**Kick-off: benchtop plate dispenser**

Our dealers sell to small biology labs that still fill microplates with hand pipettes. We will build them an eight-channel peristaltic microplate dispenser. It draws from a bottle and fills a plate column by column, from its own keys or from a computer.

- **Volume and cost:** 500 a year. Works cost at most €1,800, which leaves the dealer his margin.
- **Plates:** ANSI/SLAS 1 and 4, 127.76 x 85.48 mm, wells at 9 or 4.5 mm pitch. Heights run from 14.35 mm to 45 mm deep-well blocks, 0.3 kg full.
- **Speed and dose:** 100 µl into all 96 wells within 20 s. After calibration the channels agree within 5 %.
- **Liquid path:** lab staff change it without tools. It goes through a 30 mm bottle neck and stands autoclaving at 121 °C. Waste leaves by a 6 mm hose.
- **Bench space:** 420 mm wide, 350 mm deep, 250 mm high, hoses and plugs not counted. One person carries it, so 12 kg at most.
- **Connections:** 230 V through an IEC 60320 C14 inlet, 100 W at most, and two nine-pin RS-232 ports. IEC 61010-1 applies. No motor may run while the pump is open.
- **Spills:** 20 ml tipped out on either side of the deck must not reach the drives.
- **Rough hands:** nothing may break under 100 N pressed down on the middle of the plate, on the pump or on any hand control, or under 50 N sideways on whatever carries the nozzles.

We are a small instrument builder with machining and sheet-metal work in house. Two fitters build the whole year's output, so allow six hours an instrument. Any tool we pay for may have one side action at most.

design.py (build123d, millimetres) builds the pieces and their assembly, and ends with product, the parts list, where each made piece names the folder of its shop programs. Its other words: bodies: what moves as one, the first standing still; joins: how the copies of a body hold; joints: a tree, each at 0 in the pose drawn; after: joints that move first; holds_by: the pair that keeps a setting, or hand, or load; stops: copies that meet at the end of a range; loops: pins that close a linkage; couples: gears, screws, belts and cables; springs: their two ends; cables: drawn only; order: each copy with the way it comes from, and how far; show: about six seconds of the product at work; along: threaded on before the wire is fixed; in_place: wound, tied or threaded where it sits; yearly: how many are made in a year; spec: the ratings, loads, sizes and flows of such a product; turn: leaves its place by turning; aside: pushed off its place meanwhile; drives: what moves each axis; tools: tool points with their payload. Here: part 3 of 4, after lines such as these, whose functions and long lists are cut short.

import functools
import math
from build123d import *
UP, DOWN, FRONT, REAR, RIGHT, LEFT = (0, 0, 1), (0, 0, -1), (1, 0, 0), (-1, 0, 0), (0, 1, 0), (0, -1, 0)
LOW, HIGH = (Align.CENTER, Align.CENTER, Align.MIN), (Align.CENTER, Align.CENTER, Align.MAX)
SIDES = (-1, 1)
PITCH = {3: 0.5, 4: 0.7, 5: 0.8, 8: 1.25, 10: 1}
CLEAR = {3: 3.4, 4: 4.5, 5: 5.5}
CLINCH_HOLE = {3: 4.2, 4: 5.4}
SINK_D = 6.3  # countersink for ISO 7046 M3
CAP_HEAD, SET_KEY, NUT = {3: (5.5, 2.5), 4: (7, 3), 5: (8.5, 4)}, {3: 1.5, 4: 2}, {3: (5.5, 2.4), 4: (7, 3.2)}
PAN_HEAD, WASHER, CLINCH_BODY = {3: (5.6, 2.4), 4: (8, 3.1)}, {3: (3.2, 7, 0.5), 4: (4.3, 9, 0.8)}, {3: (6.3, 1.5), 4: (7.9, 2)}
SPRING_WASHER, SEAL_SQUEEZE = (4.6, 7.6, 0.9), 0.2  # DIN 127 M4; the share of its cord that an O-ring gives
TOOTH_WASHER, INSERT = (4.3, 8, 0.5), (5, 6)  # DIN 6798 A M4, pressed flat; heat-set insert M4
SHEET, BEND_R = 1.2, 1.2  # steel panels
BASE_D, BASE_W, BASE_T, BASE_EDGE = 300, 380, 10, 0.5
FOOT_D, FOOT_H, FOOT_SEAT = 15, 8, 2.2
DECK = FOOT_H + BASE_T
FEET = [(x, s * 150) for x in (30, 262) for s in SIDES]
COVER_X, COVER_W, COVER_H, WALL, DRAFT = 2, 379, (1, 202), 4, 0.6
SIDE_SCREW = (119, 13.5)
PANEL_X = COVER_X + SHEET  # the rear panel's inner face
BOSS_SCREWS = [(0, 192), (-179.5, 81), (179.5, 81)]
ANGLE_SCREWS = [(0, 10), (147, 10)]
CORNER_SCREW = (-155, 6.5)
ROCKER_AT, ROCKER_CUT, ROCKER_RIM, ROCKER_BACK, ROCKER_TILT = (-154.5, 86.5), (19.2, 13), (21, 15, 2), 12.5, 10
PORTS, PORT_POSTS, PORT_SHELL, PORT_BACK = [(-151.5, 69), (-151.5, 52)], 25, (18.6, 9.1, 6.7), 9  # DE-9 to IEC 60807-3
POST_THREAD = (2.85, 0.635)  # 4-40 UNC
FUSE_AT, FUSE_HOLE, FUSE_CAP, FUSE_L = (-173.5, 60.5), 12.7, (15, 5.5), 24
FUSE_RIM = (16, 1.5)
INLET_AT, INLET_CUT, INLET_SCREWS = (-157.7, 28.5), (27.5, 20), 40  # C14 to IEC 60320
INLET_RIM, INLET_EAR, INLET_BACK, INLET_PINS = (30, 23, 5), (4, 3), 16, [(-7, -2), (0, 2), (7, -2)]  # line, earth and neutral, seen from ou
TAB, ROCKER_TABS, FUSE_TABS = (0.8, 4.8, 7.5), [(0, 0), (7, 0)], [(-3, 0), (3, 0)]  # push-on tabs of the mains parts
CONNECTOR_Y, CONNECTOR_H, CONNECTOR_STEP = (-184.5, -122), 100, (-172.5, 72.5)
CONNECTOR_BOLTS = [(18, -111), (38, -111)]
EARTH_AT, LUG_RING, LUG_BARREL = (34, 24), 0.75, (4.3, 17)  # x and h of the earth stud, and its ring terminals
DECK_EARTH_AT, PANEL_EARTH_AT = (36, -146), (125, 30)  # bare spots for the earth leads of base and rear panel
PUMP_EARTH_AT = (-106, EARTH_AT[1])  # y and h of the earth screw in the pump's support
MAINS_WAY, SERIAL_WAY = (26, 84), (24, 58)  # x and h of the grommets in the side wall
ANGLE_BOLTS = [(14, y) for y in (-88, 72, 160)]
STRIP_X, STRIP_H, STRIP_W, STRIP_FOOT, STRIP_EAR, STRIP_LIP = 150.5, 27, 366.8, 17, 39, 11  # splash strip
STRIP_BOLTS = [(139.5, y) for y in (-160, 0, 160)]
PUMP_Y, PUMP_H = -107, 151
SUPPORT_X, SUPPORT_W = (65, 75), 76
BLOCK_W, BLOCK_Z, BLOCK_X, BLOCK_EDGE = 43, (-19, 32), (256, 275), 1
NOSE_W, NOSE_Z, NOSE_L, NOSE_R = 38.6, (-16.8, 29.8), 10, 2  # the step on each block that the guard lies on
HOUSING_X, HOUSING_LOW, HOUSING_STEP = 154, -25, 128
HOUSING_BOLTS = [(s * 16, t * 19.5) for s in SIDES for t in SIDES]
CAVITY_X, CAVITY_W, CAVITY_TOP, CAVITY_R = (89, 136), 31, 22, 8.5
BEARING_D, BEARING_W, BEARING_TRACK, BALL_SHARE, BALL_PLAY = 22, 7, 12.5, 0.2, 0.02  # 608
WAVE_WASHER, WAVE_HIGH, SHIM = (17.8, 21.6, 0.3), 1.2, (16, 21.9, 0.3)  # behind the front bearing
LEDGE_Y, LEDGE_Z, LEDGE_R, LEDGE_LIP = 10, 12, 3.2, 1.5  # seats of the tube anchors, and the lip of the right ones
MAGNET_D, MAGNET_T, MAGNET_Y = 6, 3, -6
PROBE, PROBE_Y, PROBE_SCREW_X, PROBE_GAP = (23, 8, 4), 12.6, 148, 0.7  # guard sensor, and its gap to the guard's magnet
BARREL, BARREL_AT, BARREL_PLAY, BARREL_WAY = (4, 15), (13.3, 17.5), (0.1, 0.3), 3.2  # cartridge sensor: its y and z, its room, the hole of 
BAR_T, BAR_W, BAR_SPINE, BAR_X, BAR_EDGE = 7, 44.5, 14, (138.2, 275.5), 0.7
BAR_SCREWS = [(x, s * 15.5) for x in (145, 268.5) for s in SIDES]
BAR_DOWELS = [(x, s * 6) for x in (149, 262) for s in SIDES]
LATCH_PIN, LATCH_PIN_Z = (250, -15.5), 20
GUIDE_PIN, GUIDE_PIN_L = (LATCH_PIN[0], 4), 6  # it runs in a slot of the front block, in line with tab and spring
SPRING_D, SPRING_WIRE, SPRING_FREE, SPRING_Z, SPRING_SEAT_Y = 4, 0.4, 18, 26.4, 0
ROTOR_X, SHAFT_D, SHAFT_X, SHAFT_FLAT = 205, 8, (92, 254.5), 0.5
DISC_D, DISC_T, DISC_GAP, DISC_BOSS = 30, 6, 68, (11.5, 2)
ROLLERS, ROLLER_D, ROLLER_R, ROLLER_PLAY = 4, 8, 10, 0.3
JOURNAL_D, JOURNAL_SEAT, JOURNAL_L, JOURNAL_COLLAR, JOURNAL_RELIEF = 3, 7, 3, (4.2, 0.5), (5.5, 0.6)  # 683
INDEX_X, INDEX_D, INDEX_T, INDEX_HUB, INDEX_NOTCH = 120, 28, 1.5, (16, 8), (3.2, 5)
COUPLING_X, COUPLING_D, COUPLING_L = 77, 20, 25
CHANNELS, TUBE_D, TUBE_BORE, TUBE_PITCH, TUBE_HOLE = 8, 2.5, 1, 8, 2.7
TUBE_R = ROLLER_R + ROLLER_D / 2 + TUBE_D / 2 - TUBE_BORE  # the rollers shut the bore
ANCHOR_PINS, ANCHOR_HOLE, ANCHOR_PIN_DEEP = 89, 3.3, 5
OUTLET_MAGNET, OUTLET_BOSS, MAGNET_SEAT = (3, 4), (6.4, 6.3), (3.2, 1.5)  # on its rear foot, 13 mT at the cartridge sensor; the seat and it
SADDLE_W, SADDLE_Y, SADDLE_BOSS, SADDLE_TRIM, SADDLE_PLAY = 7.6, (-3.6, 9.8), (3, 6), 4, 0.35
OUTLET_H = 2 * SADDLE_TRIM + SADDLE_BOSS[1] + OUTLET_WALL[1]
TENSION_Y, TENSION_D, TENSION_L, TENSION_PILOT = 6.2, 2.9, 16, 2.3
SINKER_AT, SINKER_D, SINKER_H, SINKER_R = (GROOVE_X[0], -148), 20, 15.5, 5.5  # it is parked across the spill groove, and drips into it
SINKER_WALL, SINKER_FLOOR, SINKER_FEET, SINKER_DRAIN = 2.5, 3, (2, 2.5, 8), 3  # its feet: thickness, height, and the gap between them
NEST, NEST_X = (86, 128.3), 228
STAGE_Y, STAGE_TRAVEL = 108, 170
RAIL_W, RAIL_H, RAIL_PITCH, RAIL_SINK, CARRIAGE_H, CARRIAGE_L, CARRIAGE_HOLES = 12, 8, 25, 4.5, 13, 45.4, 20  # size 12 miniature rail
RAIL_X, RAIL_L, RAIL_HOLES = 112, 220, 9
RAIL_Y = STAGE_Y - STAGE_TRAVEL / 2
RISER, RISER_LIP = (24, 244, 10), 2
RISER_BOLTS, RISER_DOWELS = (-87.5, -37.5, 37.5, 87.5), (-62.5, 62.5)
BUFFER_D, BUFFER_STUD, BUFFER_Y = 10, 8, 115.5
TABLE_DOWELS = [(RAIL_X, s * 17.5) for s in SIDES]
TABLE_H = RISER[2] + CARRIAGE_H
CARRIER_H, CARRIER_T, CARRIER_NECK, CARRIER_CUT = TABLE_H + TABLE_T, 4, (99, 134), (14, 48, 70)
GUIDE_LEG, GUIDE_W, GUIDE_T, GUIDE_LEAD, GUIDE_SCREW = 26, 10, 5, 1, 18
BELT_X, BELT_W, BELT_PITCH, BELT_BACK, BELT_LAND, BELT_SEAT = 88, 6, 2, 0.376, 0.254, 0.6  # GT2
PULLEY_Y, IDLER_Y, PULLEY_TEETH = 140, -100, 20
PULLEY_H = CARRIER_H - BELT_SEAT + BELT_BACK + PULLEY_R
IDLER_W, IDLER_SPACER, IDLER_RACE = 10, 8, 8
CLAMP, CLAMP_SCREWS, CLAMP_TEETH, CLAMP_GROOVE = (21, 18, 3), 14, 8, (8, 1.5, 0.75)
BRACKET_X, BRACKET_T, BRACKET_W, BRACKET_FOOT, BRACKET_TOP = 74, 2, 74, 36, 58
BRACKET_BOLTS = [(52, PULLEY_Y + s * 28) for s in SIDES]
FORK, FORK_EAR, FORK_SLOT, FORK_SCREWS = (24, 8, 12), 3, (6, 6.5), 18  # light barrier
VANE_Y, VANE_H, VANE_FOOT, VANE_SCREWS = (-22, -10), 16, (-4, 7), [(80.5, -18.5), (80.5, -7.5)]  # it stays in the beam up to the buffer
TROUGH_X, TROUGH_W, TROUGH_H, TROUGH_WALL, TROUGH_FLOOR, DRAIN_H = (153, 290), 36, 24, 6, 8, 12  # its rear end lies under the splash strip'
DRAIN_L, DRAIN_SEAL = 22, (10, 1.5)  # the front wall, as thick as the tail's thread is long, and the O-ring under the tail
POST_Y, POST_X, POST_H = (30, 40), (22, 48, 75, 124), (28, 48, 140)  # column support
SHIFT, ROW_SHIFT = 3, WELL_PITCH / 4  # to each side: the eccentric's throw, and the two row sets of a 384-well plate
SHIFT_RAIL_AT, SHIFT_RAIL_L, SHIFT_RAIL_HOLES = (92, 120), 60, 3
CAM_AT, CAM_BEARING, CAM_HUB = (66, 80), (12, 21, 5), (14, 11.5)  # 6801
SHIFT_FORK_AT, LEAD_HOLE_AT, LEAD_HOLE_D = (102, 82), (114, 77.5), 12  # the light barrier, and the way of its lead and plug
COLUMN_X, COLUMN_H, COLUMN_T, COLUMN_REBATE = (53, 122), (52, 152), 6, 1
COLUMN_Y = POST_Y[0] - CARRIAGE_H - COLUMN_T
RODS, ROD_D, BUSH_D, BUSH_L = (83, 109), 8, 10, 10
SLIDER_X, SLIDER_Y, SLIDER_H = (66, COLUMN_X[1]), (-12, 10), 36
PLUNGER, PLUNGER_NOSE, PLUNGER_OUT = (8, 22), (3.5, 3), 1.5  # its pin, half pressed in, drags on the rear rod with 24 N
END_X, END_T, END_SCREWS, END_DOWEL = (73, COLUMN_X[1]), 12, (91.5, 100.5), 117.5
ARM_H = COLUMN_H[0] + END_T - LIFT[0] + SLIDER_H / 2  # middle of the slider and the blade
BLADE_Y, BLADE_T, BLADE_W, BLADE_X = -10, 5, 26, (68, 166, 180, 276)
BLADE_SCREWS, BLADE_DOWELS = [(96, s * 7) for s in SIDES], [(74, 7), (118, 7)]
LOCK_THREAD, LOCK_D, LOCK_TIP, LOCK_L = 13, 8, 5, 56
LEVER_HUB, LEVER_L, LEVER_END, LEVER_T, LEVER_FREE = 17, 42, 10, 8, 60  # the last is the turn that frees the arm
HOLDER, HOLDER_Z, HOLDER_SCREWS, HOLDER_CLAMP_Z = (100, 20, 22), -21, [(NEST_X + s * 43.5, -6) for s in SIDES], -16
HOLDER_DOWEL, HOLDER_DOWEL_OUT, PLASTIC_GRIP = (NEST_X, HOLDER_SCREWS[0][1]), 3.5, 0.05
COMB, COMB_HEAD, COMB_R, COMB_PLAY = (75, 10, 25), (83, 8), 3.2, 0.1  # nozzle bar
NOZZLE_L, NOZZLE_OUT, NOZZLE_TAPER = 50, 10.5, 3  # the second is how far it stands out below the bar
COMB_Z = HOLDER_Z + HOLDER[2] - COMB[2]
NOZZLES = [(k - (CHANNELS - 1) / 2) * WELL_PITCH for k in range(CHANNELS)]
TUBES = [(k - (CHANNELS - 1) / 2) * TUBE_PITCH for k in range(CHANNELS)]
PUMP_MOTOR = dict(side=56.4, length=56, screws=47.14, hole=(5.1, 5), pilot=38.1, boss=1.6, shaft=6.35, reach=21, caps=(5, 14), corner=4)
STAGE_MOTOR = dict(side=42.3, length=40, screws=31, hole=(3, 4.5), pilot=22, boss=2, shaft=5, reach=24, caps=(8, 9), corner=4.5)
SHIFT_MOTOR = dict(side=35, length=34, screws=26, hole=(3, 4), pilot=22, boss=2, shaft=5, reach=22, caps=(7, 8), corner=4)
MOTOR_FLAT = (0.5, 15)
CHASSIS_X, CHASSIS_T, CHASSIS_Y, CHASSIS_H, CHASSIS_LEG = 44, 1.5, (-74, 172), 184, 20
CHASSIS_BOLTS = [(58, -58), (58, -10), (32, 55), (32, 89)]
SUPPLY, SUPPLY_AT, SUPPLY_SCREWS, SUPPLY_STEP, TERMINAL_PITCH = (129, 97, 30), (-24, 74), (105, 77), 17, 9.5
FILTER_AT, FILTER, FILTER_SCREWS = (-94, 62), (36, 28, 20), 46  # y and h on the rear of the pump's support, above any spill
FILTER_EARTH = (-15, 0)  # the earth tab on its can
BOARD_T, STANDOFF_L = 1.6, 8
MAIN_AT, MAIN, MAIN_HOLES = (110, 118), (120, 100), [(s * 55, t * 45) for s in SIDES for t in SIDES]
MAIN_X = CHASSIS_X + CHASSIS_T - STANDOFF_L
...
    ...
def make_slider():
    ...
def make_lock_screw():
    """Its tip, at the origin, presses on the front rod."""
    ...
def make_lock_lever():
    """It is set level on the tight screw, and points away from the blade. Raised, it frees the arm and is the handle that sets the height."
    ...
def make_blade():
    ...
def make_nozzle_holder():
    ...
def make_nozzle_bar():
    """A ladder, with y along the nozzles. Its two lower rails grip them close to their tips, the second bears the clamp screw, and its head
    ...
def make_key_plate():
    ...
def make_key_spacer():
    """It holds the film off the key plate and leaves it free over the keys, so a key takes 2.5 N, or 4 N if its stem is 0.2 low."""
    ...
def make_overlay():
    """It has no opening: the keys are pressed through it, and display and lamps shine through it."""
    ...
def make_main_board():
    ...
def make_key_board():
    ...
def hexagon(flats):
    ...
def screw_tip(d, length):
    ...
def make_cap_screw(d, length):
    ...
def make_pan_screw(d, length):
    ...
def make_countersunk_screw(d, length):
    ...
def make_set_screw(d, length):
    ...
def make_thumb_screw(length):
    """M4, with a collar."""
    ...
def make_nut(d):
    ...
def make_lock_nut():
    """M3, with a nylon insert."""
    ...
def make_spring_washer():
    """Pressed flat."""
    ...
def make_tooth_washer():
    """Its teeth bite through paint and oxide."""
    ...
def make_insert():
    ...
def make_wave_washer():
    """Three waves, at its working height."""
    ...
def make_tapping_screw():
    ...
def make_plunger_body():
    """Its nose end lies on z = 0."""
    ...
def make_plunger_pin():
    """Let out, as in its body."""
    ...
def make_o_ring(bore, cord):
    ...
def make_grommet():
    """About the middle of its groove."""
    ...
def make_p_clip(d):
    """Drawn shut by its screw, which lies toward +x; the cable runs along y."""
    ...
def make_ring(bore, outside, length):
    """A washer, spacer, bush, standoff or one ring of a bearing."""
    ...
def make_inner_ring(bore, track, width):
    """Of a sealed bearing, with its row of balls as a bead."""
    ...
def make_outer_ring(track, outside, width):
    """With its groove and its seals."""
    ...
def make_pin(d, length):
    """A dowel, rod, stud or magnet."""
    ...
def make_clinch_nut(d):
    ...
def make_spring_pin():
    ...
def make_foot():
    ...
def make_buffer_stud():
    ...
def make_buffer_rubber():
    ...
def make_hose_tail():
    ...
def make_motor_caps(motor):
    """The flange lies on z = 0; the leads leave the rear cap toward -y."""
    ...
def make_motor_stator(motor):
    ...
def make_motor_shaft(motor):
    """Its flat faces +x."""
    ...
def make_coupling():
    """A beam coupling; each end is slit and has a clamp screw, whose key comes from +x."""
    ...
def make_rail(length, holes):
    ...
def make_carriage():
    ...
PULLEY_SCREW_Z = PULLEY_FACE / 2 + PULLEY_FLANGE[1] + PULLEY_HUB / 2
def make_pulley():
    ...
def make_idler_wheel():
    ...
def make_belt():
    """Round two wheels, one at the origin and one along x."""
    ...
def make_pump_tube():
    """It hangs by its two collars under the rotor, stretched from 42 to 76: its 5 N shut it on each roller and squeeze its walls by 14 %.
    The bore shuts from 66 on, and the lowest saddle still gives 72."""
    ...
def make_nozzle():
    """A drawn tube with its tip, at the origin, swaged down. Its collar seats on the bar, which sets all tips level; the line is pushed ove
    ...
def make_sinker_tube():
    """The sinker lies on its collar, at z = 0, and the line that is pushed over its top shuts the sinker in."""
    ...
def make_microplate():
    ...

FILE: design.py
# ---- Bought electrics; panel parts seat on z = 0 and face +z


def tabs(z, *points):
    """Adds push-on tabs that hang from z."""
    with Locations(*[(x, y, z) for x, y in points]):
        Box(*TAB, align=HIGH)


def snap_wedges(half_cut, width):
    with BuildSketch(Plane.XZ) as wedges:
        Polygon((half_cut - 0.4, -0.8), (half_cut + 0.55, -2.9), (half_cut - 0.4, -8), align=None)
        mirror(about=Plane.YZ)
    extrude(wedges.sketch, amount=width / 2, both=True)


def make_switch_housing():
    with BuildPart() as housing:
        Box(*ROCKER_RIM, align=LOW)
        fillet(housing.edges().filter_by(Axis.Z), 1)
        chamfer(housing.faces().sort_by(Axis.Z)[-1].edges(), 0.5)
        Box(ROCKER_CUT[0] - 0.3, ROCKER_CUT[1] - 0.3, ROCKER_BACK, align=HIGH)
        snap_wedges(ROCKER_CUT[0] / 2, 5.7)
        block(half(ROCKER_CUT[0] - 2.3), half(ROCKER_CUT[1] - 1.7), (-4.6, ROCKER_RIM[2]), Mode.SUBTRACT)
        with Locations(*facing(RIGHT, (0, 0, ROCKER_RIM[2] / 2))):
            Cylinder(0.65, ROCKER_CUT[1] - 0.8, mode=Mode.SUBTRACT)
        tabs(-ROCKER_BACK, *ROCKER_TABS)
    return housing.part


def make_switch_rocker():
    """Its pivot lies along y."""
    r = ROCKER_CUT[0] / 2 - 1.3
    high = 1.6 + r * math.tan(math.radians(ROCKER_TILT))
    with BuildPart() as rocker:
        with BuildSketch(Plane.XZ):
            Circle(r)
            Polygon((0, 1.6), (-r, high), (-r, -2), (r, -2), (r, high), align=None, mode=Mode.INTERSECT)
        extrude(amount=ROCKER_CUT[1] / 2 - 1, both=True)
        Cylinder(0.6, ROCKER_CUT[1] - 0.9, rotation=(90, 0, 0))
    return rocker.part


def make_mains_inlet():
    w, h, proud = INLET_RIM
    with BuildPart() as inlet:
        with BuildSketch():
            RectangleRounded(w, h, 4)
            with GridLocations(INLET_SCREWS, 1, 2, 1):
                Circle(INLET_EAR[0])
            make_hull()
        extrude(amount=INLET_EAR[1])
        with BuildSketch():
            RectangleRounded(w, h, 4)
        extrude(amount=proud)
        fillet(inlet.faces().sort_by(Axis.Z)[-1].edges(), 0.8)
        with BuildSketch():
            RectangleRounded(INLET_CUT[0] - 0.4, INLET_CUT[1] - 0.4, 2.3)
        extrude(amount=-INLET_BACK)
        with BuildSketch(Plane.XY.offset(proud)) as mouth:
            Polygon((-12.3, -8.3), (12.3, -8.3), (12.3, 3.3), (7.3, 8.3), (-7.3, 8.3), (-12.3, 3.3), align=None)
            fillet(mouth.vertices(), 2)
        extrude(amount=-16.5, mode=Mode.SUBTRACT)
        with Locations(*[(x, 0, INLET_EAR[1]) for x in half(INLET_SCREWS)]):
            CounterSinkHole(CLEAR[3] / 2, SINK_D / 2, counter_sink_angle=90)
        tabs(-INLET_BACK, *INLET_PINS)
    return inlet.part


def make_inlet_pins():
    with BuildPart() as pins:
        for x, y in INLET_PINS:
            with Locations((x, y, INLET_RIM[2] - 16.5)):
                Box(2, 4, 12.5 if x else 15.5, align=LOW)
        chamfer([e for e in pins.edges() if e.center().Z > 0], 0.6)
    return pins.part


def make_fuse_holder():
    cap, height = FUSE_CAP
    with BuildPart() as holder:
        Cylinder(cap / 2, height, align=LOW)
        fillet(holder.edges().group_by(Axis.Z)[-1], 0.7)
        Cylinder(FUSE_RIM[0] / 2, FUSE_RIM[1], align=LOW)
        with Locations((0, 0, height - 0.5)):
            add(make_ring(cap - 4.4, cap - 3.4, 0.5), mode=Mode.SUBTRACT)
            Box(7, 1.2, 2, mode=Mode.SUBTRACT)
        extrude(fuse_section(0.1), amount=-FUSE_L)
        snap_wedges(FUSE_HOLE / 2, 2)
        tabs(-FUSE_L, *FUSE_TABS)
    return holder.part


PORT_PINS = [(x, 1.42) for x in row(5, 2.77)] + [(x, -1.42) for x in row(4, 2.77)]


def make_port_shell():
    """A DE-9 plug; its flange lies behind the panel, on z = 0."""
    w, h, proud = PORT_SHELL
    with BuildPart() as shell:
        with BuildSketch():
            RectangleRounded(30.8, 12.5, 1)
        extrude(amount=-0.8)
        extrude(dee(w, h, 2.6), amount=proud)
        extrude(dee(w - 0.8, h - 0.8, 2.2), amount=proud, mode=Mode.SUBTRACT)
        extrude(dee(w + 1, h + 1.5, 2.6), amount=-PORT_BACK)
        with Locations(*PORT_PINS):
            Hole(1 / 2, 4)
        with GridLocations(PORT_POSTS, 1, 2, 1):  # threaded rivets
            Cylinder(2.3, 4, align=HIGH)
            Hole(POST_THREAD[0] / 2)
    return shell.part


def make_port_pins():
    with BuildPart() as pins:
        with Locations(*[(x, y, -4) for x, y in PORT_PINS]):
            Cylinder(1 / 2, PORT_SHELL[2] + 3, align=LOW)
    return pins.part


def make_jack_post():
    d = POST_THREAD[0]
    with BuildPart() as post:
        turned(*screw_tip(d, 6), (d / 2, 0), (2.8, 0), (2.8, 0.8), (0, 0.8))
        extrude(hexagon(4.75), amount=5.5)
        with Locations((0, 0, 5.5)):
            CounterSinkHole(d / 2 - 0.2, d / 2 + 0.3, 4, 90)
    return post.part


def make_ring_terminal():
    """Its wire leaves along +x."""
    with BuildPart() as terminal:
        with BuildSketch():
            Circle(4)
            Rectangle(8, 2.8, align=(Align.MIN, Align.CENTER))
            Circle(4.3 / 2, mode=Mode.SUBTRACT)
        extrude(amount=LUG_RING)
        with Locations(*facing(FRONT, (7, 0, LUG_BARREL[0] / 2))):
            Cylinder(LUG_BARREL[0] / 2, LUG_BARREL[1] - 7, align=LOW)
    return terminal.part


FILTER_TABS = square(FILTER[1] / 2)


def make_filter():
    with BuildPart() as can:
        Box(*FILTER, align=LOW)
        fillet(can.edges().filter_by(Axis.Z), 3)
        with BuildSketch():
            SlotCenterToCenter(FILTER_SCREWS, 10)
            with GridLocations(FILTER_SCREWS, 1, 2, 1):
                Circle(CLEAR[3] / 2, mode=Mode.SUBTRACT)
        extrude(amount=1)
        tabs(FILTER[2] + TAB[2], FILTER_EARTH)
    return can.part


def make_filter_terminals():
    """Tabs for fully insulated push-on sleeves."""
    with BuildPart() as terminals:
        block(half(FILTER[1] - 6), half(FILTER[1] - 6), (FILTER[2], FILTER[2] + 1.5))
        tabs(FILTER[2] + TAB[2], *FILTER_TABS)
    return terminals.part


TERMINALS = [y + 3 + 3.5 * TERMINAL_PITCH - SUPPLY[1] / 2 for y in row(7, TERMINAL_PITCH)]  # L, N, earth, two minus, two plus
TERMINAL_X, TERMINAL_Z = SUPPLY[0] / 2 - SUPPLY_STEP / 2, SUPPLY[2] - 13


def make_supply():
    length, w, h = SUPPLY
    edge = length / 2 - SUPPLY_STEP
    with BuildPart() as supply:
        block((-length / 2, edge), half(w), (0, h))
        block(half(length), half(w), (0, 1.5))
        for y in TERMINALS:
            block((edge, length / 2 - 2), [y + a for a in half(TERMINAL_PITCH + 1.5)], (0, h - 5))
        for y in TERMINALS:
            block((edge, length / 2), [y + a for a in half(TERMINAL_PITCH - 1.5)], (TERMINAL_Z, h), Mode.SUBTRACT)
        with Locations(*[(TERMINAL_X, y, TERMINAL_Z) for y in TERMINALS]):
            Cylinder(3.3, 2.5, align=LOW)
        with Locations((-SUPPLY_STEP / 2, 0, h)), GridLocations(8, 8, 12, 10):
            Hole(2.5, 1)
        with Locations(*facing(DOWN, *[(x, y, 0) for x in half(SUPPLY_SCREWS[0]) for y in half(SUPPLY_SCREWS[1])])):
            Hole(3 / 2, 3)
    return supply.part


def make_terminal_cover():
    """It roofs the supply's screws and shuts them off from the vents; each wire leaves by a notch in its skirt."""
    (length, _, h), edge = SUPPLY, SUPPLY[0] / 2 - SUPPLY_STEP
    ys = (TERMINALS[0] - TERMINAL_PITCH / 2 - 0.75, TERMINALS[-1] + TERMINAL_PITCH / 2 + 0.75)
    with BuildPart() as cover:
        block((edge, length / 2 - 1), ys, (h - 5, h - 4))
        block((length / 2 - 2, length / 2 - 1), ys, (TERMINAL_Z - 3, h - 4))
        for y in TERMINALS:
            block((edge, length / 2), [y + a for a in half(MAINS_D + 0.6)], (0, TERMINAL_Z + 1.3 + MAINS_D / 2), Mode.SUBTRACT)
    return cover.part


def make_light_barrier():
    """Its slot runs along y; its lead leaves toward +y."""
    length, w, h = FORK
    with BuildPart() as fork:
        with BuildSketch():
            RectangleRounded(length, w, 2)
            with GridLocations(FORK_SCREWS, 1, 2, 1):
                Circle(CLEAR[3] / 2, mode=Mode.SUBTRACT)
        extrude(amount=FORK_EAR)
        Box(2 * FORK_SLOT[0], w, h, align=LOW)
        block(half(FORK_SLOT[0]), half(w), (h - FORK_SLOT[1], h), Mode.SUBTRACT)
    return fork.part


PROBE_X = (HOUSING_X + NOSE_L - PROBE[0], HOUSING_X + NOSE_L)


def make_guard_sensor():
    """A Hall switch, which the aluminium round it doesn't damp. It hangs from z = 0, with its screw at the origin."""
    with BuildPart() as sensor:
        block([x - PROBE_SCREW_X for x in PROBE_X], half(PROBE[1]), (-PROBE[2], 0))
        Hole(CLEAR[3] / 2)
    return sensor.part


def make_cartridge_sensor():
    """A Hall switch that faces +z. The housing of its plug goes on after its lead has been threaded."""
    with BuildPart() as sensor:
        Cylinder(BARREL[0] / 2, BARREL[1], align=LOW)
    return sensor.part


@functools.cache
def make_plug(length, width, height):
    """A shrouded header with its keyed plug."""
    with BuildPart() as plug:
        Box(length, width, 0.7 * height, align=LOW)
        Box(length - 1.8, width - 1.6, height, align=LOW)
        block(half(3), (0, width / 2), (0, height))
    return plug.part


def make_key():
    """Its stem ends under the overlay."""
    with BuildPart() as key:
        Box(6, 6, 3.5, align=LOW)
        Cylinder(3.5 / 2, STANDOFF_L + SPACER_T, align=LOW)
    return key.part


def make_display():
    with BuildPart() as display:
        Box(*DISPLAY, align=LOW)
        with BuildSketch(Plane.XY.offset(DISPLAY[2])):  # the seven segments of each digit
            with GridLocations(12.7, 1, 4, 1):
                with GridLocations(1, 6.4, 1, 3):
                    SlotOverall(5.4, 1.2)
                with GridLocations(6.8, 6.4, 2, 2):
                    SlotOverall(5.2, 1.2, rotation=90)
        extrude(amount=-0.2, mode=Mode.SUBTRACT)
    return display.part


# ---- Places

ON_DECK = Pos(0, 0, DECK)


def on_deck(way, *points, across=None):
    return [ON_DECK * place for place in facing(way, *points, across=across)]


def lying(h, points):
    return [ON_DECK * Pos(x, y, h) for x, y in points]


def on_panel(depth, *points):
    """Seen from the rear, so far behind the connector panel's face."""
    return on_deck(REAR, *[(PANEL_X + depth, y, h) for y, h in points], across=LEFT)


AT_PUMP = ON_DECK * Pos(0, PUMP_Y, PUMP_H)
AT_ROTOR = AT_PUMP * facing(FRONT, (ROTOR_X, 0, 0), across=(0, -PIN_WAY[0], -PIN_WAY[1]))[0]  # its pins and screws point down
AT_DISCS = [AT_ROTOR * facing(DOWN, (0, 0, -DISC_GAP / 2), across=RIGHT)[0], AT_ROTOR * Pos(0, 0, DISC_GAP / 2)]
AT_ROLLERS = [AT_ROTOR * place for place in PolarLocations(ROLLER_R, ROLLERS).local_locations]
AT_JOURNALS = [roller * Pos(0, 0, z) for z in (-DISC_GAP / 2 - JOURNAL_L, DISC_GAP / 2) for roller in AT_ROLLERS]
AT_BEARINGS = [AT_ROTOR * Pos(0, 0, z) for z in (-BEARING_X - BEARING_W, BEARING_X)]
AT_INDEX = AT_ROTOR * Pos(0, 0, INDEX_X - INDEX_T / 2 - ROTOR_X) * Rot(0, 0, PIN_TURN)
AT_PUMP_MOTOR = AT_PUMP * facing(FRONT, (SUPPORT_X[0], 0, 0), across=UP)[0]
AT_PROBE = AT_PUMP * Pos(PROBE_SCREW_X, PROBE_Y, PROBE_Z)
AT_BARREL = AT_PUMP * facing(FRONT, (BARREL_X, *BARREL_AT))[0]
AT_OUTLET = AT_PUMP * Pos(ROTOR_X, TUBE_R, LEDGE_Z)
AT_SINKER = ON_DECK * Pos(*SINKER_AT, SINKER_FEET[1])
AT_SINKER_TUBES = [AT_SINKER * place for place in PolarLocations(SINKER_R, CHANNELS).local_locations]
AT_STAGE = ON_DECK * Pos(0, STAGE_Y)
AT_NEST = AT_STAGE * Pos(0, 0, CARRIER_H + CARRIER_T)
AT_RAIL = on_deck(UP, (RAIL_X, RAIL_Y, RISER[2]), across=RIGHT)[0]
AT_STAGE_MOTOR = on_deck(FRONT, (BRACKET_X, PULLEY_Y, PULLEY_H), across=DOWN)[0]
MESH = Vector(UP).rotate(Axis.X, 180 / PULLEY_TEETH)  # the wheels stand half a tooth off the upright
AT_PULLEY, AT_IDLER = on_deck(FRONT, *[(BELT_X, y, PULLEY_H) for y in (PULLEY_Y, IDLER_Y)], across=MESH)
AT_SHIFT_MOTOR = on_deck(LEFT, (CAM_AT[0], POST_Y[1], CAM_AT[1]), across=REAR)[0]
AT_SHIFT_RAIL = on_deck(LEFT, (SHIFT_RAIL_AT[0], POST_Y[0], SHIFT_RAIL_AT[1]))[0]
AT_CAM = on_deck(RIGHT, (CAM_AT[0], COLUMN_Y + (COLUMN_T - CAM_BEARING[2]) / 2, CAM_AT[1]), across=REAR)[0]
AT_ARM = ON_DECK * Pos(0, 0, ARM_H)
AT_COMB = AT_ARM * Pos(NEST_X, 0, COMB_Z)
AT_LOCK, AT_PLUNGER = (AT_ARM * place for place in facing(FRONT, (RODS[1] + ROD_D / 2, 0, 0), (RODS[0] - ROD_D / 2, 0, 0)))
AT_LEVER = AT_LOCK * Pos(0, 0, LOCK_L - LEVER_T)
AT_FORKS = [on_deck(UP, (*STAGE_FORK_AT, 0), across=REAR)[0], on_deck(LEFT, (SHIFT_FORK_AT[0], POST_Y[0], SHIFT_FORK_AT[1]), across=DOWN)[0],
            AT_PUMP * facing(DOWN, (INDEX_X, 0, CAVITY_TOP), across=REAR)[0]]
AT_BUFFERS = lying(RISER[2], [(RAIL_X, RAIL_Y + s * BUFFER_Y) for s in SIDES])
AT_SWITCH, AT_FUSE, AT_INLET = on_panel(0, ROCKER_AT, FUSE_AT, INLET_AT)
AT_PORTS = on_panel(SHEET, *PORTS)
AT_EARTH = on_deck(LEFT, (EARTH_AT[0], CONNECTOR_Y[1], EARTH_AT[1]), across=UP)[0]
AT_DECK_EARTH = ON_DECK * Pos(*DECK_EARTH_AT)
AT_PANEL_EARTH = on_deck(FRONT, (COVER_X, *PANEL_EARTH_AT), across=LEFT)[0]
AT_PUMP_EARTH = on_deck(REAR, (SUPPORT_X[0], *PUMP_EARTH_AT), across=LEFT)[0]
FIRST_STACK = SHEET + TOOTH_WASHER[2]  # the inlet's earth lies first, on a toothed washer and under a nut of its own
SECOND_STACK = FIRST_STACK + LUG_RING + SPRING_WASHER[2] + NUT[4][1]
EARTH_STACKS = [(AT_EARTH * Pos(0, 0, FIRST_STACK), [0]), (AT_EARTH * Pos(0, 0, SECOND_STACK), [-90, 90, -45]), (AT_DECK_EARTH * Pos(0, 0, TOOTH_WASHER[2]), [180, 0]),
                (AT_PANEL_EARTH * Pos(0, 0, FIRST_STACK), [0]), (AT_PUMP_EARTH * Pos(0, 0, TOOTH_WASHER[2]), [0, 180])]
AT_TOOTH_WASHERS = [AT_EARTH * Pos(0, 0, SHEET), AT_DECK_EARTH, AT_PANEL_EARTH * Pos(0, 0, SHEET), *lying(SHEET, STRIP_BOLTS), AT_PUMP_EARTH]
AT_EARTH_RINGS = [place * Pos(0, 0, k * LUG_RING) * Rot(0, 0, turn) for place, turns in EARTH_STACKS for k, turn in enumerate(turns)]
AT_EARTH_WASHERS = [place * Pos(0, 0, len(turns) * LUG_RING) for place, turns in EARTH_STACKS]
ON_EARTH_WASHERS = [place * Pos(0, 0, SPRING_WASHER[2]) for place in AT_EARTH_WASHERS]
AT_CLIPS = [*on_deck(UP, (*DECK_CLIP_AT, 0), across=LEFT), *on_deck(RIGHT, (SUPPORT_MID, PUMP_Y + SUPPORT_W / 2, SUPPORT_CLIP_H), across=DOWN)]
ON_CLIPS = [place * Pos(reach, 0, 2 * CLIP_T) for place, reach in zip(AT_CLIPS, CLIP_REACH)]
AT_DRAIN = on_deck(FRONT, (TROUGH_X[1], 0, DRAIN_H))[0]
AT_FILTER = on_deck(REAR, (SUPPORT_X[0], *FILTER_AT), across=UP)[0]
AT_SUPPLY = on_deck(REAR, (CHASSIS_X, *SUPPLY_AT), across=UP)[0]
AT_MAIN = on_deck(REAR, (MAIN_X, *MAIN_AT), across=LEFT)[0]
ON_MAIN = AT_MAIN * Pos(0, 0, BOARD_T)
AT_KEYPAD = ON_DECK * KEYPAD_FACE * Pos(0, 0, -KEYPAD_T)
AT_KEY_BOARD = AT_KEYPAD * Pos(0, 0, KEYPAD_T - STANDOFF_L - BOARD_T)
AT_RIBBON_PLUGS = [ON_MAIN * Pos(*RIBBON_PLUG) * Rot(0, 0, 90), AT_KEY_BOARD * Pos(*KEY_PLUG) * Rot(180, 0, 0)]
REAR_SCREWS = [*BOSS_SCREWS, *ANGLE_SCREWS, CORNER_SCREW]
INLET_HOLES = [(INLET_AT[0] + y, INLET_AT[1]) for y in half(INLET_SCREWS)]
DECK_SCREWS = [*lying(SHEET, CONNECTOR_BOLTS + ANGLE_BOLTS), *lying(SHEET + TOOTH_WASHER[2], STRIP_BOLTS), *lying(CHASSIS_T, CHASSIS_BOLTS)]

if __name__ == "__main__":
    caps, stator, shaft = make_motor_caps, make_motor_stator, make_motor_shaft
    disc, roller, tube, saddle, guide, nozzle = make_rotor_disc(), make_roller(), make_pump_tube(), make_saddle(), make_plate_guide(), make_nozzle()
    carriage, fork, key, end_block = make_carriage(), make_light_barrier(), make_key(), make_end_block()
    assembly = Compound(children=[
        ON_DECK * make_base(),  # Base-1
        *[place * make_foot() for place in lying(-BASE_T, FEET)],  # Foot
        *[place * make_cap_screw(3, 8) for place in on_deck(DOWN, *[(x, y, -BASE_T - FOOT_SEAT) for x, y in FEET])],  # Foot screw
        *[place * make_pin(4, 10) for place in lying(-6, BASE_DOWELS)],  # Deck dowel
        *[place * make_cap_screw(4, 10) for place in DECK_SCREWS],  # Deck screw
        *[place * make_cap_screw(5, 16) for place in on_deck(DOWN, *[(x, y, 5.5 - BASE_T) for x, y in UPRIGHT_BOLTS])],  # Support screw
        ON_DECK * make_cover(),  # Cover-1
        *[ON_DECK * place * Rot(180, 0, 0) * make_insert() for place in BOSS_PLACES],  # Cover insert
        *[on_deck((0, s, 0), (SIDE_SCREW[0], s * SIDE_Y, SIDE_SCREW[1]))[0] * make_countersunk_screw(3, 8) for s in SIDES],  # Side screw
        ON_DECK * make_splash_strip(),  # Splash strip-1
        *[on_deck((0, -s, 0), (SIDE_SCREW[0], s * (STRIP_W / 2 - SHEET), SIDE_SCREW[1]))[0] * make_clinch_nut(3) for s in SIDES],  # Strip nut
        ON_DECK * make_rear_panel(),  # Rear panel-1
        *[place * make_ring(*WASHER[4]) for place in on_panel(-SHEET, *REAR_SCREWS)],  # Rear washer
        *[place * make_pan_screw(4, 8) for place in on_panel(-SHEET - WASHER[4][2], *REAR_SCREWS)],  # Rear screw
        ON_DECK * make_rear_angle(),  # Rear angle-1
        *[place * make_clinch_nut(4) for place in on_deck(FRONT, *[(PANEL_X + SHEET, y, h) for y, h in (*ANGLE_SCREWS, CORNER_SCREW)])],  # Rear nut
        ON_DECK * make_connector_panel(),  # Connector panel-1
        AT_SWITCH * make_switch_housing(),  # Mains switch housing-1
        AT_SWITCH * Pos(0, 0, ROCKER_RIM[2] / 2) * Rot(0, -ROCKER_TILT, 0) * make_switch_rocker(),  # Mains switch rocker-1
        AT_FUSE * make_fuse_holder(),  # Fuse holder-1
        AT_INLET * make_mains_inlet(),  # Mains inlet-1
        AT_INLET * make_inlet_pins(),  # Mains inlet pins-1
        *[place * make_clinch_nut(3) for place in on_deck(FRONT, *[(PANEL_X + SHEET, y, h) for y, h in INLET_HOLES])],  # Inlet nut
        *[place * make_countersunk_screw(3, 8) for place in on_panel(-INLET_EAR[1], *INLET_HOLES)],  # Inlet screw
        *[place * make_port_shell() for place in AT_PORTS],  # Serial port
        *[place * make_port_pins() for place in AT_PORTS],  # Serial port pins
        *[place * Pos(x, 0, SHEET) * make_jack_post() for place in AT_PORTS for x in half(PORT_POSTS)],  # Jack post
        AT_EARTH * make_pin(4, 15),  # Earth stud-1
        AT_PANEL_EARTH * make_pin(4, 8),  # Panel stud-1
        *[place * make_tooth_washer() for place in AT_TOOTH_WASHERS],  # Tooth washer
        *[place * make_ring_terminal() for place in AT_EARTH_RINGS],  # Earth terminal
        *[place * make_spring_washer() for place in AT_EARTH_WASHERS],  # Earth washer
        *[ON_EARTH_WASHERS[k] * make_nut(4) for k in (0, 1, 3)],  # Earth nut
        *[ON_EARTH_WASHERS[k] * make_cap_screw(4, 10) for k in (2, 4)],  # Earth screw
        *[place * make_grommet() for place in on_deck(RIGHT, *[(x, CONNECTOR_Y[1] - SHEET / 2, h) for x, h in (MAINS_WAY, SERIAL_WAY)])],  # Grommet
        AT_CLIPS[0] * make_p_clip(CLIP_SIZES[0]),  # Deck clip-1
        AT_CLIPS[1] * make_p_clip(CLIP_SIZES[1]),  # Support clip-1
        *[place * make_ring(*WASHER[4]) for place in ON_CLIPS],  # Clip washer
        *[place * Pos(0, 0, WASHER[4][2]) * make_cap_screw(4, 10) for place in ON_CLIPS],  # Clip screw
        AT_FILTER * make_filter(),  # Mains filter-1
        AT_FILTER * make_filter_terminals(),  # Mains filter terminals-1
        *[AT_FILTER * Pos(x, 0, 1) * make_cap_screw(3, 8) for x in half(FILTER_SCREWS)],  # Filter screw
        ON_DECK * make_chassis(),  # Chassis-1
        AT_SUPPLY * make_supply(),  # Power supply-1
        AT_SUPPLY * make_terminal_cover(),  # Terminal cover-1
        *[place * make_ring(*WASHER[3]) for place in on_deck(FRONT, *[(CHASSIS_X + CHASSIS_T, y, h) for y, h in SUPPLY_HOLES])],  # Supply washer
        *[place * make_pan_screw(3, 4) for place in on_deck(FRONT, *[(CHASSIS_X + CHASSIS_T + WASHER[3][2], y, h) for y, h in SUPPLY_HOLES])],  # Supply screw
        AT_MAIN * make_main_board(),  # Main board-1
        *[AT_MAIN * Pos(u, v, -STANDOFF_L) * make_ring(3, CLINCH_HOLE[3], STANDOFF_L) for u, v in MAIN_HOLES],  # Main standoff
        *[ON_MAIN * Pos(u, v) * make_cap_screw(3, 6) for u, v in MAIN_HOLES],  # Main board screw
        *[ON_MAIN * Pos(u, v) * make_plug(PLUG[0] + 3 * PLUG_PITCH, *PLUG[1:]) for u, v in MOTOR_PLUGS],  # Motor plug
        *[ON_MAIN * Pos(u, v) * make_plug(PLUG[0] + 2 * PLUG_PITCH, *PLUG[1:]) for u, v in SENSOR_PLUGS],  # Sensor plug
        *[ON_MAIN * Pos(u, v) * make_plug(*SERIAL_PLUG_BODY) for u, v in SERIAL_PLUGS],  # Serial plug
        ON_MAIN * Pos(*POWER_PLUG) * Rot(0, 0, 90) * make_plug(*POWER_PLUG_BODY),  # Power plug-1
        *[place * make_plug(*RIBBON_PLUG_BODY) for place in AT_RIBBON_PLUGS],  # Ribbon plug
        AT_KEYPAD * make_key_plate(),  # Key plate-1
        AT_KEYPAD * Pos(0, 0, KEYPAD_T) * make_key_spacer(),  # Key spacer-1
        AT_KEYPAD * Pos(0, 0, KEYPAD_T + SPACER_T) * make_overlay(),  # Overlay-1
        *[AT_KEYPAD * place * make_pin(3, 10) for place in facing(DOWN, *[(u, v, KEYPAD_T) for u, v in KEYPAD_STUDS])],  # Key plate stud
        *[AT_KEYPAD * place * make_lock_nut() for place in facing(DOWN, *[(u, v, KEYPAD_T - WALL) for u, v in KEYPAD_STUDS])],  # Key plate nut
        *[AT_KEYPAD * place * make_ring(3, CLINCH_HOLE[3], STANDOFF_L) for place in facing(DOWN, *[(u, v, KEYPAD_T) for u, v in KEY_HOLES])],  # Key standoff
        AT_KEY_BOARD * make_key_board(),  # Key board-1
        *[AT_KEY_BOARD * place * make_cap_screw(3, 6) for place in facing(DOWN, *[(u, v, 0) for u, v in KEY_HOLES])],  # Key board screw
        *[AT_KEY_BOARD * Pos(u, v, BOARD_T) * key for u, v in COLUMN_KEYS + FUNCTION_KEYS],  # Key
        AT_KEY_BOARD * Pos(*DISPLAY_AT, BOARD_T) * make_display(),  # Display-1
        AT_PUMP * make_pump_support(),  # Pump support-1
        AT_PUMP * make_pump_housing(),  # Pump housing-1

        *[AT_PUMP * place * make_cap_screw(4, 12) for place in facing(REAR, *[(SUPPORT_X[0] + 4.5, y, z) for y, z in HOUSING_BOLTS])],  # Housing screw
        AT_PUMP_MOTOR * caps(PUMP_MOTOR),  # Pump motor caps-1
        AT_PUMP_MOTOR * stator(PUMP_MOTOR),  # Pump motor stator-1
        AT_PUMP_MOTOR * shaft(PUMP_MOTOR),  # Pump motor shaft-1
        *[AT_PUMP_MOTOR * place * make_cap_screw(4, 12) for place in facing(DOWN, *[(x, y, -PUMP_MOTOR["caps"][0]) for x, y in square(PUMP_MOTOR["screws"])])],  # Pump motor screw
        AT_ROTOR * Pos(0, 0, COUPLING_X - ROTOR_X) * Rot(0, 0, PIN_TURN) * make_coupling(),  # Coupling-1
        AT_ROTOR * Rot(0, 0, PIN_TURN) * make_rotor_shaft(),  # Rotor shaft-1
        *[place * disc for place in AT_DISCS],  # Rotor disc
        *[AT_ROTOR * place * make_spring_pin() for place in facing(PIN_WAY, *[(0, 0, z) for z in half(DISC_GAP + DISC_T)], across=UP)],  # Cross pin
        *[place * roller for place in AT_ROLLERS],  # Roller
        *[place * make_ring(JOURNAL_D, 4.3, JOURNAL_L) for place in AT_JOURNALS],  # Roller bearing inner
        *[place * make_ring(4.34, JOURNAL_SEAT, JOURNAL_L) for place in AT_JOURNALS],  # Roller bearing outer
        *[place * make_inner_ring(SHAFT_D, BEARING_TRACK, BEARING_W) for place in AT_BEARINGS],  # Rotor bearing inner
        *[place * make_outer_ring(BEARING_TRACK, BEARING_D, BEARING_W) for place in AT_BEARINGS],  # Rotor bearing outer
        AT_BEARINGS[1] * Pos(0, 0, BEARING_W) * make_wave_washer(),  # Wave washer-1
        AT_BEARINGS[1] * Pos(0, 0, BEARING_W + WAVE_HIGH) * make_ring(*SHIM),  # Bearing shim-1
        AT_INDEX * make_index_disc(),  # Index disc-1
        AT_INDEX * facing(FRONT, (SHAFT_D / 2 - SHAFT_FLAT + 4, 0, INDEX_SCREW_Z))[0] * make_set_screw(3, 4),  # Index screw-1
        *[place * fork for place in AT_FORKS],  # Home sensor
        *[place * Pos(x, 0, FORK_EAR) * make_cap_screw(3, 8) for place in AT_FORKS for x in half(FORK_SCREWS)],  # Sensor screw
        AT_PROBE * make_guard_sensor(),  # Guard sensor-1
        AT_PROBE * facing(DOWN, (0, 0, -PROBE[2]))[0] * make_cap_screw(3, 8),  # Guard sensor screw-1
        AT_BARREL * make_cartridge_sensor(),  # Cartridge sensor-1
        AT_PUMP * make_pump_block(),  # Pump block-1
        AT_PUMP * make_top_bar(),  # Top bar-1
        *[AT_PUMP * Pos(x, y, BLOCK_Z[1] - 4) * make_pin(3, 8) for x, y in BAR_DOWELS],  # Bar dowel
        *[AT_PUMP * Pos(x, y, BLOCK_Z[1] + BAR_T - 4.5) * make_cap_screw(4, 10) for x, y in BAR_SCREWS],  # Bar screw
        AT_PUMP * make_latch(),  # Latch-1
        AT_PUMP * Pos(*LATCH_PIN, LATCH_PIN_Z) * make_pin(4, 16),  # Latch pin-1
        AT_PUMP * Pos(*GUIDE_PIN, GUIDE_PIN_Z) * make_pin(4, GUIDE_PIN_L),  # Latch guide pin-1
        AT_PUMP * facing(LEFT, (LATCH_PIN[0], SPRING_SEAT_Y, SPRING_Z))[0] * make_latch_spring(),  # Latch spring-1
        AT_PUMP * make_guard(),  # Guard-1
        *[AT_PUMP * Pos(x, MAGNET_Y, NOSE_Z[0]) * make_pin(MAGNET_D, MAGNET_T) for x in (HOUSING_X + NOSE_L / 2, BLOCK_X[0] - NOSE_L / 2)],  # Guard magnet
        AT_PUMP * Pos(HOUSING_X + NOSE_L / 2, PROBE_Y, NOSE_Z[0]) * make_pin(MAGNET_D, MAGNET_T),  # Sensor magnet-1
        *[AT_PUMP * Pos(ROTOR_X + x, -TUBE_R, LEDGE_Z - ANCHOR_PIN_DEEP) * make_pin(3, 8) for x in half(ANCHOR_PINS)],  # Anchor pin
        AT_PUMP * Pos(ROTOR_X, -TUBE_R, LEDGE_Z) * make_inlet_anchor(),  # Inlet anchor-1
        AT_OUTLET * make_outlet_anchor(),  # Outlet anchor-1
        AT_OUTLET * Pos(*OUTLET_MAGNET_AT, MAGNET_SEAT[1]) * make_pin(*OUTLET_MAGNET),  # Cartridge magnet-1
        *[AT_OUTLET * Pos(x, 0, SADDLE_TRIM) * Rot(0, 0, 180) * saddle for x in TUBES],  # Saddle
        *[AT_OUTLET * Pos(x, TENSION_Y, OUTLET_H) * make_tapping_screw() for x in TUBES],  # Tension screw
        *[AT_PUMP * Pos(ROTOR_X + x, 0) * tube for x in TUBES],  # Pump tube
        AT_SINKER * make_sinker(),  # Sinker-1
        *[place * make_sinker_tube() for place in AT_SINKER_TUBES],  # Sinker tube
        ON_DECK * Pos(RAIL_X, RAIL_Y) * make_riser(),  # Riser-1
        *[place * make_cap_screw(4, 12) for place in lying(RISER[2] - 4.5, [(RAIL_X, RAIL_Y + y) for y in RISER_BOLTS])],  # Riser screw
        AT_RAIL * make_rail(RAIL_L, RAIL_HOLES),  # Stage rail-1
        AT_RAIL * Pos(STAGE_Y - RAIL_Y, 0) * carriage,  # Stage carriage-1
        *[AT_RAIL * Pos(x, 0, RAIL_H - RAIL_SINK) * make_cap_screw(3, 10) for x in row(RAIL_HOLES, RAIL_PITCH)],  # Stage rail screw
        *[place * make_buffer_stud() for place in AT_BUFFERS],  # Buffer stud
        *[place * make_buffer_rubber() for place in AT_BUFFERS],  # Buffer rubber
        AT_STAGE * Pos(0, 0, TABLE_H) * make_carriage_plate(),  # Carriage plate-1
        *[AT_STAGE * Pos(x, y, TABLE_H) * make_pin(3, 8) for x, y in TABLE_DOWELS],  # Carrier dowel
        AT_STAGE * Pos(0, 0, TABLE_H) * make_stage_flag(),  # Stage flag-1
        *[AT_STAGE * place * make_cap_screw(3, 6) for place in facing(DOWN, *[(x, y, TABLE_H - SHEET) for x, y in VANE_SCREWS])],  # Flag screw
        AT_STAGE * Pos(0, 0, CARRIER_H) * make_carrier(),  # Carrier-1
        *[AT_NEST * Pos(x, y) * make_cap_screw(3, 12) for x, y in square(CARRIAGE_HOLES, (RAIL_X, 0))],  # Carrier screw
        *[AT_NEST * place * guide for place in GUIDE_PLACES],  # Plate guide
        *[AT_NEST * place * Pos(0, 0, GUIDE_T) * make_countersunk_screw(3, 8) for place in GUIDE_SCREWS],  # Guide screw
        AT_NEST * Pos(NEST_X, 0) * make_microplate(),  # Microplate-1
        AT_STAGE * Pos(BELT_X, 0, CARRIER_H) * make_belt_clamp(),  # Belt clamp-1
        *[AT_STAGE * Pos(BELT_X + x, 0, CARRIER_H + CLAMP[2]) * make_cap_screw(3, 8) for x in half(CLAMP_SCREWS)],  # Clamp screw
        ON_DECK * make_motor_bracket(),  # Motor bracket-1
        *[place * make_ring(*WASHER[4]) for place in lying(BRACKET_T, BRACKET_BOLTS)],  # Bracket washer
        *[place * make_cap_screw(4, 10) for place in lying(BRACKET_T + WASHER[4][2], BRACKET_BOLTS)],  # Bracket screw
        AT_STAGE_MOTOR * caps(STAGE_MOTOR),  # Stage motor caps-1
        AT_STAGE_MOTOR * stator(STAGE_MOTOR),  # Stage motor stator-1
        AT_PULLEY * Pos(0, 0, BRACKET_X - BELT_X) * shaft(STAGE_MOTOR),  # Stage motor shaft-1
        *[AT_STAGE_MOTOR * Pos(x, y, BRACKET_T) * make_cap_screw(3, 6) for x, y in square(STAGE_MOTOR["screws"])],  # Stage motor screw
        AT_PULLEY * make_pulley(),  # Pulley-1
        AT_PULLEY * facing(FRONT, (STAGE_MOTOR["shaft"] / 2 - MOTOR_FLAT[0] + 6, 0, PULLEY_SCREW_Z))[0] * make_set_screw(3, 6),  # Pulley screw-1
        AT_IDLER * Pos(0, 0, -IDLER_W / 2 - IDLER_SPACER) * make_ring(5.3, 10, IDLER_SPACER),  # Idler spacer-1
        AT_IDLER * Pos(0, 0, -IDLER_W / 2) * make_ring(5.05, IDLER_RACE, IDLER_W),  # Idler race-1
        AT_IDLER * make_idler_wheel(),  # Idler wheel-1
        AT_IDLER * Pos(0, 0, IDLER_W / 2) * make_cap_screw(5, 25),  # Idler screw-1
        on_deck(FRONT, (BELT_X, IDLER_Y, PULLEY_H))[0] * make_belt(),  # Belt-1
        ON_DECK * make_trough(),  # Trough-1
        AT_DRAIN * make_hose_tail(),  # Drain tail-1
        AT_DRAIN * Pos(0, 0, (SEAL_SQUEEZE - 1) * DRAIN_SEAL[1] / 2) * make_o_ring(*DRAIN_SEAL),  # Drain seal-1
        ON_DECK * make_column_support(),  # Column support-1
        AT_SHIFT_MOTOR * caps(SHIFT_MOTOR),  # Shift motor caps-1
        AT_SHIFT_MOTOR * stator(SHIFT_MOTOR),  # Shift motor stator-1
        AT_SHIFT_MOTOR * Rot(0, 0, -90) * shaft(SHIFT_MOTOR),  # Shift motor shaft-1
        *[AT_SHIFT_MOTOR * Pos(x, y, POST_Y[1] - POST_Y[0] - 3.2) * make_cap_screw(3, 10) for x, y in square(SHIFT_MOTOR["screws"])],  # Shift motor screw
        AT_CAM * make_eccentric(),  # Eccentric-1
        AT_CAM * facing(RIGHT, (0, SHIFT_MOTOR["shaft"] / 2 - MOTOR_FLAT[0] + 6, CAM_SCREW_Z))[0] * make_set_screw(3, 6),  # Eccentric screw-1
        AT_CAM * Pos(0, SHIFT) * make_ring(CAM_BEARING[0], 14.9, CAM_BEARING[2]),  # Cam bearing inner-1
        AT_CAM * Pos(0, SHIFT) * make_ring(14.94, *CAM_BEARING[1:]),  # Cam bearing outer-1
        AT_SHIFT_RAIL * make_rail(SHIFT_RAIL_L, SHIFT_RAIL_HOLES),  # Shift rail-1
        AT_SHIFT_RAIL * carriage,  # Shift carriage-1
        *[place * make_cap_screw(3, 10) for place in on_deck(LEFT, *[(x, POST_Y[0] - RAIL_H + RAIL_SINK, h) for x, h in SHIFT_RAIL_SCREWS])],  # Shift rail screw
        ON_DECK * make_column_plate(),  # Column plate-1
        *[AT_SHIFT_RAIL * Pos(x, y, CARRIAGE_H + COLUMN_T - 3) * make_cap_screw(3, 6) for x, y in square(CARRIAGE_HOLES)],  # Column screw
        on_deck(RIGHT, (SHIFT_FLAG[0], COLUMN_Y, SHIFT_FLAG[1]))[0] * make_pin(3, 12),  # Shift flag-1
        *[place * make_pin(3, 8) for place in on_deck(LEFT, *[(END_DOWEL, COLUMN_Y + COLUMN_T, h) for h in END_HEIGHTS])],  # End block dowel
        *[ON_DECK * Pos(0, 0, h) * end_block for h in END_HEIGHTS],  # End block
        *[place * make_cap_screw(4, 12) for place in on_deck(RIGHT, *[(x, COLUMN_Y + COLUMN_T, h) for h in END_HEIGHTS for x in END_SCREWS])],  # End block screw
        *[ON_DECK * Pos(x, 0, COLUMN_H[0]) * make_pin(ROD_D, COLUMN_H[1] - COLUMN_H[0]) for x in RODS],  # Rod
        *[place * make_set_screw(4, 6) for place in on_deck(LEFT, *[(x, BLADE_Y, h) for h in END_HEIGHTS for x in RODS])],  # Rod screw
        AT_ARM * make_slider(),  # Slider-1
        *[AT_ARM * Pos(x, 0, z) * make_ring(ROD_D + 0.04, BUSH_D, BUSH_L) for z in (-SLIDER_H / 2, SLIDER_H / 2 - BUSH_L) for x in RODS],  # Bush
        AT_PLUNGER * Pos(0, 0, -PLUNGER_OUT) * make_plunger_body(),  # Drag plunger body-1
        AT_PLUNGER * Pos(0, 0, -PLUNGER_NOSE[1]) * make_plunger_pin(),  # Drag plunger pin-1
        AT_LOCK * make_lock_screw(),  # Lock screw-1
        AT_LEVER * make_lock_lever(),  # Lock lever-1
        AT_LEVER * facing(RIGHT, (0, LOCK_D / 2 + 5, LEVER_T / 2))[0] * make_set_screw(4, 5),  # Lever screw-1
        *[AT_ARM * place * make_pin(3, 8) for place in facing(LEFT, *[(x, BLADE_Y + 4, z) for x, z in BLADE_DOWELS])],  # Blade dowel
        AT_ARM * facing(RIGHT, (HOLDER_DOWEL[0], BLADE_Y - HOLDER_DOWEL_OUT, HOLDER_DOWEL[1]))[0] * make_pin(3, 8),  # Holder dowel-1
        AT_ARM * make_blade(),  # Blade-1
        *[AT_ARM * place * make_cap_screw(4, 12) for place in facing(LEFT, *[(x, BLADE_Y - BLADE_T, z) for x, z in BLADE_SCREWS])],  # Blade screw
        AT_ARM * Pos(NEST_X, 0) * make_nozzle_holder(),  # Nozzle holder-1
        *[AT_ARM * place * make_thumb_screw(16) for place in facing(LEFT, *[(x, BLADE_Y - BLADE_T, z) for x, z in HOLDER_SCREWS])],  # Holder screw
        AT_ARM * facing(FRONT, (NEST_X + COMB[0] / 2 + 16, 0, HOLDER_CLAMP_Z))[0] * make_thumb_screw(16),  # Bar clamp screw-1
        AT_COMB * Rot(90, 0, 0) * make_nozzle_bar(),  # Nozzle bar-1
        *[AT_COMB * Pos(x, 0, -NOZZLE_OUT) * nozzle for x in NOZZLES],  # Nozzle
    ])


# ---- Product

ALUMINIUM, STEEL, STAINLESS, FREE_STAINLESS, ACETAL = "aluminium 6061-T6", "steel DC01", "stainless steel 304", "stainless steel 303", "acetal (POM)"
IVORY, BLACK, GRAPHITE = "#e3e4d3 paint", "#15151a paint", "#3b3940 paint"
BLACK_ANODISED, GRAPHITE_ANODISED = "#15151a anodised", "#3b3940 anodised"


def made(name, material, finish, **more):
    return {name: {"folder": name.lower().replace(" ", "_"), "material": material, "finish": finish, **more}}


def standard(size, *names, **more):
    return {name: {"bought": size, **more} for name in names}


def unit(name, bought, material, finish, grams, **more):
    return {name: {"bought": bought, "material": material, "finish": finish, "grams": grams, **more}}


def thread(male, d, start, end, pitch=None):
    return {"male": male, "d": d, "pitch": pitch or PITCH[d], "from": list(start), "to": list(end)}


def stepper(name, motor, bought, grams):
    holes = [thread(False, 3, (x, y, 0), (x, y, -motor["hole"][1])) for x, y in square(motor["screws"]) if motor is not PUMP_MOTOR]
    return {**unit(f"{name} motor caps", bought, "die-cast aluminium", "aluminium", grams[0], threads=holes),
            **unit(f"{name} motor stator", bought, "laminated steel", "black paint", grams[1]),
            **unit(f"{name} motor shaft", bought, FREE_STAINLESS, "ground steel", grams[2])}


def guideway(name, length):
    bought = f"profile rail and carriage miniature 12, long, {length} long, 3.72 kN"
    holes = [thread(False, 3, (x, y, CARRIAGE_H), (x, y, CARRIAGE_H - 3.5)) for x, y in square(CARRIAGE_HOLES)]
    return {**unit(f"{name} rail", bought, "bearing steel", "ground steel", 0.65 * length), **unit(f"{name} carriage", bought, "bearing steel", "ground steel", 54, threads=holes)}


def copies(name, first, last=None):
    """The copies of a piece: so many, or from one number to another."""
    return [f"{name}-{k}" for k in (range(1, first + 1) if last is None else range(first, last + 1))]


def one(*names):
    return [f"{name}-1" for name in names]


def joined(how, these, those):
    """Each of these to its partner, or all to the one piece."""
    return [[a, b, how] for a, b in zip(these, those if isinstance(those, list) else [f"{those}-1"] * len(these))]


def put(names, way, travel=30, **more):
    return {"put": names if isinstance(names, list) else [names if names[0] == "@" or names[-1].isdigit() else f"{names}-1"], "from": list(way), "travel": travel, **more}


def group(name, first, *steps):
    return {"group": name, "steps": [{"put": first if isinstance(first, list) else one(first)}, *steps]}


def motor_parts(name):
    return one(*[f"{name} motor {part}" for part in ("caps", "stator", "shaft")])


def bearings(name, first, last):
    return copies(f"{name} bearing inner", first, last) + copies(f"{name} bearing outer", first, last)


def point(place, *at):
    return tuple((place * Pos(*at)).position)


def spot(x, y, h):
    return (x, y, DECK + h)


def cable(d, finish, *corners, bend=3.1):
    """A cable that runs straight between its corners and rounds them at some diameters' radius."""
    corners = [Vector(c) for c in corners]
    ways = [(b - a).normalized() for a, b in zip(corners, corners[1:])]
    through = [(corners[0], ways[0])]
    for corner, before, after in zip(corners[1:], ways, ways[1:]):
        lead = bend * d * math.tan(math.radians(before.get_angle(after)) / 2)
        through += [(corner - before * lead, before), (corner + after * lead, after)]
    through.append((corners[-1], ways[-1]))
    apart = [b for a, b in zip(through, through[1:]) if (b[0] - a[0]).length > 0.5]
    return {"d": d, "finish": finish, "through": [["frame", list(p), list(way)] for p, way in through[:1] + apart]}


def wire(d, finish, start, via, end):
    return cable(d, finish, start, *[spot(*corner) for corner in via], end)


def tab(place, at, back):
    return point(place, *at, -back - TAB[2])


def filter_tab(k):
    return point(AT_FILTER, *FILTER_TABS[k], FILTER[2] + TAB[2])


def to_supply(finish, start, via, terminal, x, rise):
    """A mains wire that rises beside the pump motor to x, and drops onto a terminal."""
    end = point(AT_SUPPLY, TERMINAL_X + 3.3, TERMINALS[terminal], TERMINAL_Z + 1)
    return wire(MAINS_D, finish, start, [*via, (x, MAINS_Y, rise), (*end[:2], rise)], end)


def to_board(d, finish, start, via, plug, lane, height=PLUG[2]):
    """A cable that ends in a plug of the main board, which it nears from the plane x = lane."""
    end = point(ON_MAIN, *plug, height)
    return cable(d, finish, start, *[spot(*corner) for corner in via], (lane, *end[1:]), end)


def motor_lead(place, motor):
    return point(place, 0, -motor["side"] / 2, 0.6 * motor["caps"][1] - motor["length"])


def sensor_lead(k):
    return point(AT_FORKS[k], 4.5, FORK[1] / 2, FORK_EAR)


def pump_lead(start, via, k, x):
    """One of the three sensors' leads from under the pump, through the clip on its support and round the chassis."""
    aside, plug = Vector(0, 0, (CLIP_SIZES[1] - SENSOR_D) / 2).rotate(Axis.X, -120 * k), SENSOR_PLUGS[2 + k]
    y, h = PUMP_Y + SUPPORT_W / 2 + CLIP_T + CLIP_SIZES[1] / 2 + aside.Y, SUPPORT_CLIP_H + aside.Z
    back, lane_h = CHASSIS_Y[0] - 14, SUPPORT_CLIP_H + (2 - k) * (SENSOR_D + 0.3)
    way = [(*via[:2], h), (via[0], y, h), (x, y, h), (x, back, lane_h), (LOOM_X, back, lane_h), (LOOM_X, MAIN_AT[0] - plug[0], lane_h)]
    return to_board(SENSOR_D, "black rubber", start, [via, *way], plug, LOOM_X)
